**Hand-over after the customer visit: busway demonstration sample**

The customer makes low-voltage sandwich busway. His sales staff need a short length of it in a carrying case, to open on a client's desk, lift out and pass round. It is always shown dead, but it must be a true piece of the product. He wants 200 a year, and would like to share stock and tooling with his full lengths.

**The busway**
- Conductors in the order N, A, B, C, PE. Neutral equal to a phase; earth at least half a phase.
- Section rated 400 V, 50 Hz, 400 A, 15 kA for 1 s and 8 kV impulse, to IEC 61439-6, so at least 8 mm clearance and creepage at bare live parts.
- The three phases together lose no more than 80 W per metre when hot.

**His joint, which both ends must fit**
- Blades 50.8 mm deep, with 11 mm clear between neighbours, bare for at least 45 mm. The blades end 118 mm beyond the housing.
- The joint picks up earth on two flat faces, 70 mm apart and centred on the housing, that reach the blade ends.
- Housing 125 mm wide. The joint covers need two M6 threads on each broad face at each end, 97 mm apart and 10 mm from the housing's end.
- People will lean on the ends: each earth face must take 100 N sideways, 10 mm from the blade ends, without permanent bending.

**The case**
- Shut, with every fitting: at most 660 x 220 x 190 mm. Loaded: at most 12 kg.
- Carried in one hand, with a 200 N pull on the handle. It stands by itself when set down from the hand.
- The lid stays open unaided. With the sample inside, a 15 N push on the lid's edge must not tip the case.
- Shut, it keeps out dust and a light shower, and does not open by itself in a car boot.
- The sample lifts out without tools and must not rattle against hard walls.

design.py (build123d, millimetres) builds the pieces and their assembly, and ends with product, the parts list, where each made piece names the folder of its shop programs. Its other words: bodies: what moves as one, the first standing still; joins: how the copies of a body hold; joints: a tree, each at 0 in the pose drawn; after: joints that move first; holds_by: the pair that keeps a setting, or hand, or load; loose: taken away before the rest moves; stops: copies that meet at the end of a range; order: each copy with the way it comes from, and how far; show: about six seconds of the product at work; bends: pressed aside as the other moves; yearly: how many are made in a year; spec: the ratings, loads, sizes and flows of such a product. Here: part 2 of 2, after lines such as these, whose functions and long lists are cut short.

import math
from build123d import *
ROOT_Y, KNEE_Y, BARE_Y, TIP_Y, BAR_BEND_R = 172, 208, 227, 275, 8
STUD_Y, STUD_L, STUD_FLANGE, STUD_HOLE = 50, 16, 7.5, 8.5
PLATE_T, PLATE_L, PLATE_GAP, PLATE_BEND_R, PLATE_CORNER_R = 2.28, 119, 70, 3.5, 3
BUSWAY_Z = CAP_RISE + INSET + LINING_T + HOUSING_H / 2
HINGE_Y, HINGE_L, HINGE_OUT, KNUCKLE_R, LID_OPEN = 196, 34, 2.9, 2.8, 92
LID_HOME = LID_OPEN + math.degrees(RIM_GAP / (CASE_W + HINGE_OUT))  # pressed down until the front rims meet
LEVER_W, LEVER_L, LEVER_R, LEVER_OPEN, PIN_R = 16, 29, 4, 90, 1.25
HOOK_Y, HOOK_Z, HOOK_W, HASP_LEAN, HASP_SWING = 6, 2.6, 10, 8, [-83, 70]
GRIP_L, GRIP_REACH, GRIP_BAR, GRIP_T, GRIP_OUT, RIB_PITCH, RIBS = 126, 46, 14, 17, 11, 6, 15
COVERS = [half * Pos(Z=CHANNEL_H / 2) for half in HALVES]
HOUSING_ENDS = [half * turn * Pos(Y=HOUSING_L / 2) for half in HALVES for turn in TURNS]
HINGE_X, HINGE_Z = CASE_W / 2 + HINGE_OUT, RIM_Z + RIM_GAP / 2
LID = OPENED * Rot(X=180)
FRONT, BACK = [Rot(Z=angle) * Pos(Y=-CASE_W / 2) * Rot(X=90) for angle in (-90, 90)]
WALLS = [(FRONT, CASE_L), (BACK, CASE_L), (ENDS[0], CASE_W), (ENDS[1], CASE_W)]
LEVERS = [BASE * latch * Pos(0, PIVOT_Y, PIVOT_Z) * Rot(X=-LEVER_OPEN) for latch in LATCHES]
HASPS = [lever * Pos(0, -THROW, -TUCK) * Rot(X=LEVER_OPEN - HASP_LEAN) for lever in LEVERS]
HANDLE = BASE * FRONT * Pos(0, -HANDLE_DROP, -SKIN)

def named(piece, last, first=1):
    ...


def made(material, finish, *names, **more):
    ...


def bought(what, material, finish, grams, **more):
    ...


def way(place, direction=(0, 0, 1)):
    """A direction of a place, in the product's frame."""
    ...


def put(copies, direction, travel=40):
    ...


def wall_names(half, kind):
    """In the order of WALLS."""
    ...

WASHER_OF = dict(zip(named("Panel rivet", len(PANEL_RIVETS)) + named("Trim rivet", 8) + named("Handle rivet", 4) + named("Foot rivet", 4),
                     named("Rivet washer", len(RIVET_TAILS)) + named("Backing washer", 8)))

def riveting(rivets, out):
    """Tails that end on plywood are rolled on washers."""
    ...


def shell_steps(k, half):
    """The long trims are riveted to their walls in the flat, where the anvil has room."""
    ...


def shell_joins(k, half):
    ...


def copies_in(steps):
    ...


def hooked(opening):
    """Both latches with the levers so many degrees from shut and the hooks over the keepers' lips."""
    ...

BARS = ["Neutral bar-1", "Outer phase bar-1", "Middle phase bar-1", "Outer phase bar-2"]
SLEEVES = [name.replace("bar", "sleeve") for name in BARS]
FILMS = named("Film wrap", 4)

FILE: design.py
LABELS = [*named("Phase label", 2), "Rating label-1", "Oval label-1"]
LININGS = named("Side lining", 2) + named("End lining", 2)
LATCH_RIVETS, KEEPER_RIVETS = named("Rim rivet", 20, 17), named("Rim rivet", 24, 21)
BASE_HINGE_RIVETS, LID_HINGE_RIVETS = named("Hinge rivet", 4), named("Hinge rivet", 8, 5)
LATCH_LOW_RIVETS, BASE_LEAF_RIVETS, LID_LEAF_RIVETS = [named("Panel rivet", *n) for n in ((28, 25), (30, 29), (32, 31))]
LEFT, RIGHT, FAR, NEAR, TOP, UNDER = [-1, 0, 0], [1, 0, 0], [0, 1, 0], [0, -1, 0], [0, 0, 1], [0, 0, -1]

BUSWAY_STEPS = [{"put": ["Side channel-1"]}]
for pole, copper, sleeve, film in zip("NABC", BARS, SLEEVES, FILMS):
    BUSWAY_STEPS += [
        {"group": pole, "steps": [{"put": [copper]}, {"put": [sleeve], "in_place": "threaded"}, {"put": [film], "in_place": "wound"}]},
        put([f"@{pole}"], RIGHT, 80),
    ]
BUSWAY_STEPS += [
    {"group": "PE", "steps": [{"put": ["Earth bar-1"]}, put(named("Earth stud", 2), RIGHT)]}, put(["@PE"], RIGHT, 80),
    put(["Earth channel-1"], RIGHT, 80),
    *[put(named(piece, 2), RIGHT, 80) for piece in ("Earth washer", "Conical washer", "Earth nut")],  # 3 N m, 2.5 kN a stud
]
# A fixture presses the channels onto the stack until the covers are bolted tight.
for k, outside in enumerate([TOP, UNDER]):
    two, four = (2 * k + 2, 2 * k + 1), (4 * k + 4, 4 * k + 1)
    BUSWAY_STEPS += [
        put(named("Sealing strip", *two), outside), put([f"Cover-{k + 1}"], outside),
        put(named("Toothed washer", *four), outside),  # they cut through the paint and earth the cover by its screws
        put(named("Cover screw", *four), outside, 50), put(named("End block", *two), outside),
    ]
    for piece, lift in (("Cover nut", 12), ("Block bolt", 18)):
        for x, copies in ((-1, named(piece, *four)[:2]), (1, named(piece, *four)[2:])):  # in through the channels' open sides
            BUSWAY_STEPS.append({"put": copies, "path": [way(COVERS[k], (0, 0, -lift)), way(COVERS[k], (40 * x, 0, 0))]})
BUSWAY_STEPS.append({"put": named("End filler", 2), "in_place": "threaded"})  # stretched on a spreader and passed over the tips
BUSWAY_STEPS += [put([f"Side plate-{n}"], way(end, RIGHT)) for n, end in enumerate(HOUSING_ENDS, 1)]
for k, out in enumerate([FAR, NEAR]):
    BUSWAY_STEPS += [put([f"{piece}-{2 * k + n}" for n in (1, 2, 5, 6)], out, 140) for piece in ("Spring washer M6", "Plate screw")]
BUSWAY_STEPS.append(put(LABELS, TOP))
LID_STEPS = shell_steps(1, "Lid") + [put(named("Keeper", 2), way(LID * FRONT)), put(KEEPER_RIVETS, way(LID * FRONT))]

SLEEVE = "polyester heat-shrink busbar sleeve 40 mm, 1 kV, 130 C"
HINGE = "heavy case stop hinge 34 x 63 x 2.1, stops at 92 degrees"
LATCH = "case toggle latch 42 x 55, 300 N"
FOOT = "rubber foot 20 x 15, screw hole M4, 9 kg"
CARRY = "folding case handle 186 mm with two mounts, 25 kg"

product = {
    "name": "Sandwich busway sample in a carrying case",
    "yearly": 200,
    "pieces": {
        **made("copper ETP", "tin", "Neutral bar", "Outer phase bar", "Middle phase bar", "Earth bar"),
        **made("insulation winding", "#202020 plastic", "Film wrap", flexible=True),  # two turns of polyester film
        **made("aluminium 6063-T6", "#8e8c89 paint", "Cover", "Side channel", "Earth channel"),
        **made("aluminium A380", "#8e8c89 paint", "End block"),
        **made("structural steel S355", "zinc steel", "Side plate"),
        **made("foam", "black foam", "Sealing strip"),  # closed-cell EPDM sponge
        **made("rubber EPDM", "black rubber", "End filler"),
        **made("polyester film", "#d2cec2 plastic", "Phase label", "Rating label", "Oval label"),
        **made("plywood", "plywood", "Deck panel", "Base front panel", "Base back panel", "Base end panel",
               "Lid front panel", "Lid back panel", "Lid end panel"),
        **made("aluminium 1050-H14", "aluminium", "Deck facing", "Base front facing", "Base back facing", "Base end facing",
               "Lid front facing", "Lid back facing", "Lid end facing"),
        **made("aluminium 6063-T6", "aluminium", "Base front rim", "Base back rim", "Base end rim", "Lid front rim",
               "Lid back rim", "Lid end rim", "Long trim", "Short trim", "Base corner trim", "Lid corner trim"),
        **made("foam", "black foam", "Floor lining", "Side lining", "End lining"),  # firm EVA
        "Lid pad": bought("convoluted PU foam sheet 45 mm, 25 kg/m3, knife-cut to 574 x 142", "foam", "black foam", 81),
        "Lid seal": bought("self-adhesive EPDM sponge tape 4 x 3, grade 2A3, 75 kPa at 25%, 1.47 m", "foam", "light grey foam", 3),
        "Foot": bought(FOOT, "rubber", "black rubber", 4.19),
        "Foot washer": bought(FOOT, "zinc steel", "zinc steel", 0.58),
        **{name: bought(SLEEVE, "PET", "black plastic", 20, flexible=True)
           for name in ("Neutral sleeve", "Outer phase sleeve", "Middle phase sleeve")},
        "Cover screw": bought("wafer-head socket screw M6 x 16, head 13", "steel", "blackened steel", 5,
                              threads=[{"male": True, "d": 6, "pitch": 1, "from": [0, 0, 0], "to": [0, 0, -16]}]),
        "Cover nut": bought("serrated flange nut M6, class 8, zinc plated, DIN 6923", "steel, class 8", "zinc steel", 3.8,
                            threads=[{"male": False, "d": 6, "pitch": 1, "from": [0, 0, 0], "to": [0, 0, 6]}]),
        "Toothed washer": bought("toothed lock washer M6, DIN 6798 A, 6.4 x 11 x 0.7", "spring steel", "zinc steel", 0.3),
        "Block bolt": bought("serrated hex flange bolt M6 x 16, class 8.8, zinc plated, DIN 6921", "steel, class 8.8", "zinc steel", 8.2,
                             threads=[{"male": True, "d": 6, "pitch": 1, "from": [0, 0, -2], "to": [0, 0, -16]}]),
        "Earth stud": bought("weld stud M6 x 16, ISO 13918 PT, brass CuZn37", "brass", "tin", 4,
                             threads=[{"male": True, "d": 6, "pitch": 1, "from": [0, 0, 2], "to": [0, 0, STUD_L]}]),
        "Earth washer": bought("large or penny washer ISO7093 M6, 18 x 1.6, zinc steel", "mild steel", "zinc steel", 2.79),
        "Conical washer": bought("conical spring washer M6, DIN 6796, 6.4 x 14 x 1.5, 2 high when free", "spring steel", "zinc steel", 1.4),
        "Earth nut": {"bought": "ISO4032 M6", "finish": "zinc steel"},
        "Plate screw": {"bought": "ISO4762 M6x16", "finish": "zinc steel"},
        "Spring washer M6": bought("spring lock washer M6, DIN 127 B, 6.1 x 11.8 x 1.6", "zinc steel", "zinc steel", 0.9),
        "Backing washer": bought("large or penny washer ISO7093 M4, 12 x 1, zinc steel", "mild steel", "zinc steel", 0.77),
        "Rivet washer": {"bought": "ISO7089 M3", "finish": "zinc steel"},
        "Corner cap": bought("case corner cap 26 mm, three lobes", "steel", "chrome", 13),
        "Base rim corner": bought("case rim corner 30 mm, tongued, for 6 mm panels", "zinc", "chrome", 12),
        "Lid rim corner": bought("case rim corner 30 mm, grooved, for 6 mm panels", "zinc", "chrome", 11),
        "Hinge base leaf": bought(HINGE, "steel", "chrome", 23),
        "Hinge lid leaf": bought(HINGE, "steel", "chrome", 21),
        "Keeper": bought("keeper 42 x 25 for case toggle latch, 300 N", "steel", "chrome", 17),
        "Latch base": bought(LATCH, "steel", "chrome", 21),
        "Latch lever": bought(LATCH, "steel", "chrome", 6),
        "Latch hasp": bought(LATCH, "steel", "chrome", 5),
        "Handle mount": bought(CARRY, "PA6", "black plastic", 9),
        "Handle grip": bought(CARRY, "PA6", "black plastic", 50),
        "Rim rivet": bought("semi-tubular rivet 3 x 11.5, oval head, steel", "zinc steel", "chrome", 0.7, set=True),
        "Hinge rivet": bought("semi-tubular rivet 3 x 13, oval head, steel", "zinc steel", "chrome", 0.8, set=True),
        "Panel rivet": bought("semi-tubular rivet 3 x 11, oval head, steel", "zinc steel", "chrome", 0.6, set=True),
        "Trim rivet": bought("semi-tubular rivet 3 x 9.5, oval head, steel", "zinc steel", "chrome", 0.6, set=True),
        "Handle rivet": bought("semi-tubular rivet 4 x 12.5, oval head, steel", "zinc steel", "blackened steel", 1.3, set=True),
        "Foot rivet": bought("semi-tubular rivet 4 x 14, oval head, steel", "zinc steel", "zinc steel", 1.5, set=True),
    },
    "bodies": {
        "base": ["Deck panel-1"],
        "lid": copies_in(LID_STEPS) + named("Hinge lid leaf", 2) + LID_HINGE_RIVETS + LID_LEAF_RIVETS
        + [WASHER_OF[rivet] for rivet in LID_LEAF_RIVETS] + ["Lid pad-1", "Lid seal-1"],
        "busway": copies_in(BUSWAY_STEPS),
        "grip": ["Handle grip-1"],
        **{f"{part} {n}": [f"Latch {part}-{n}"] for n in (1, 2) for part in ("lever", "hasp")},
    },
    "joins": [
        *[[sleeve, copper, "press"] for sleeve, copper in zip(SLEEVES, BARS)],  # heat-shrunk on
        *[[film, sleeve, "glue"] for film, sleeve in zip(FILMS, SLEEVES)],
        *[[a, b, "glue"] for a, b in zip(["Side channel-1"] + FILMS, FILMS + ["Earth bar-1"])],  # the stack is bonded with epoxy
        *[[stud, "Earth bar-1", "weld"] for stud in named("Earth stud", 2)],  # by capacitor discharge, which leaves the far face smooth
        *[[strip, under, "glue"] for strip, under in zip(named("Sealing strip", 4), 2 * ["Side channel-1", "Earth channel-1"])],
        *[[filler, end, "glue"] for filler in named("End filler", 2) for end in (*named("Cover", 2), "Side channel-1", "Earth channel-1")],
        *[[label, "Cover-1", "glue"] for label in LABELS],
        *shell_joins(0, "Base"), *shell_joins(1, "Lid"),
        *[[rivet, under, "stake"] for rivets, under in [
            (LATCH_RIVETS, "Base front rim-1"), (BASE_HINGE_RIVETS, "Base back rim-1"), (KEEPER_RIVETS, "Lid front rim-1"),
            (LID_HINGE_RIVETS, "Lid back rim-1")] for rivet in rivets],
        *[[rivet, washer, "stake"] for rivet, washer in WASHER_OF.items()],
        *[["Lid seal-1", groove, "glue"] for groove in wall_names("Lid", "rim")],
        *[[lining, panel, "glue"] for lining, panel in zip(LININGS, wall_names("Base", "panel"))],
        ["Floor lining-1", "Deck panel-1", "glue"], ["Lid pad-1", "Deck panel-2", "glue"],
    ],
    "joints": [
        # Open, the lid's weight keeps it on the hinges' stops; shut, the latches hold it against its seal, at LID_OPEN.
        {"name": "lid", "type": "hinge", "on": "base", "moves": "lid", "at": [HINGE_X, 0, HINGE_Z], "axis": NEAR, "range": [0, LID_HOME]},
        {"name": "lift out", "type": "slide", "on": "base", "moves": "busway", "at": [0, 0, BUSWAY_Z], "axis": TOP,
         "range": [0, 280], "loose": True},
        {"name": "handle", "type": "hinge", "on": "base", "moves": "grip", "at": list((HANDLE * Pos(Z=GRIP_OUT)).position),
         "axis": FAR, "range": [0, 180], "holds_by": "hand"},
        # Shut, the seal's pull past centre keeps each lever down until its tip is lifted with 7 N.
        # Open, levers and hasps stay by the friction of their riveted pivots
        *[{"name": f"lever {n}", "type": "hinge", "on": "base", "moves": f"lever {n}", "at": list(place.position),
           "axis": NEAR, "range": [0, LEVER_OPEN], "holds_by": "hand"} for n, place in enumerate(LEVERS, 1)],
        *[{"name": f"hasp {n}", "type": "hinge", "on": f"lever {n}", "moves": f"hasp {n}", "at": list(place.position),
           "axis": NEAR, "range": HASP_SWING, "after": {f"lever {n}": LEVER_OPEN}, "holds_by": "hand"}
          for n, place in enumerate(HASPS, 1)],
    ],
    "stops": [
        {"joint": "lid", "at": 0, "between": ["Hinge lid leaf-1", "Hinge base leaf-1"]},
        {"joint": "lid", "at": LID_HOME, "between": ["Lid front rim-1", "Base front rim-1"]},
        *[{"joint": f"lever {n}", "at": angle, "between": [f"Latch lever-{n}", f"Latch base-{n}"]} for n in (1, 2) for angle in (0, LEVER_OPEN)],
    ],
    "bends": [["Lid seal-1", tongue] for tongue in wall_names("Base", "rim") + named("Base rim corner", 4)],
    "order": [
        *shell_steps(0, "Base"),
        *[put([f"Latch {part}-{n}" for part in ("base", "lever", "hasp")], LEFT) for n in (1, 2)],
        put(named("Handle mount", 2) + ["Handle grip-1"], LEFT),
        *riveting(LATCH_RIVETS + LATCH_LOW_RIVETS + named("Handle rivet", 4), LEFT),
        {"group": "lid", "steps": LID_STEPS}, put(["@lid"], TOP),
        *[put([f"Hinge base leaf-{n}", f"Hinge lid leaf-{n}"], [1, 0, -1], 80) for n in (1, 2)],
        *riveting(BASE_HINGE_RIVETS + BASE_LEAF_RIVETS, RIGHT), *riveting(LID_HINGE_RIVETS + LID_LEAF_RIVETS, way(LID * BACK)),
        put(["Floor lining-1"], TOP, 300),
        *[{"put": [lining], "path": [way(wall, (0, 0, -5)), [0, 0, 300]]} for lining, (wall, _) in zip(LININGS, WALLS)],
        put(["Lid pad-1", "Lid seal-1"], way(LID), 60),
        {"group": "busway", "steps": BUSWAY_STEPS}, put(["@busway"], TOP, 300),
    ],
    "show": [
        {"move": {"lift out": 140}, "seconds": 1.2}, {"move": {"lift out": 0}, "seconds": 1.2},
        {"move": {"lid": LID_HOME}, "seconds": 1.5},
        *[{"move": hooked(opening), "seconds": 0.3} for opening in (75, 50, 25, 0)],
        {"move": {"lid": LID_OPEN, "handle": 90}, "seconds": 1},
    ],
    "spec": {  # the section's electrical ratings; the sample is shown dead, and with its tips bare it is IP00
        "volts": 400, "amps": 400, "hz": 50, "ka": 15, "bil_kv": 8, "watts_lost": 36, "cooling": "AN", "ip": 0, "grams": 10200,
        "mates": [["Middle phase bar-1", "busway joint pack"], ["Side plate-1", "busway joint pack"], ["End block-1", "M6"]],
        "loads": [{"on": "Handle grip-1", "newtons": 200, "way": LEFT},
                  {"on": "Side plate-1", "newtons": 100, "way": LEFT, "at": [PLATE_GAP / 2 + PLATE_T, TIP_Y - 10, BUSWAY_Z]}],
    },
}
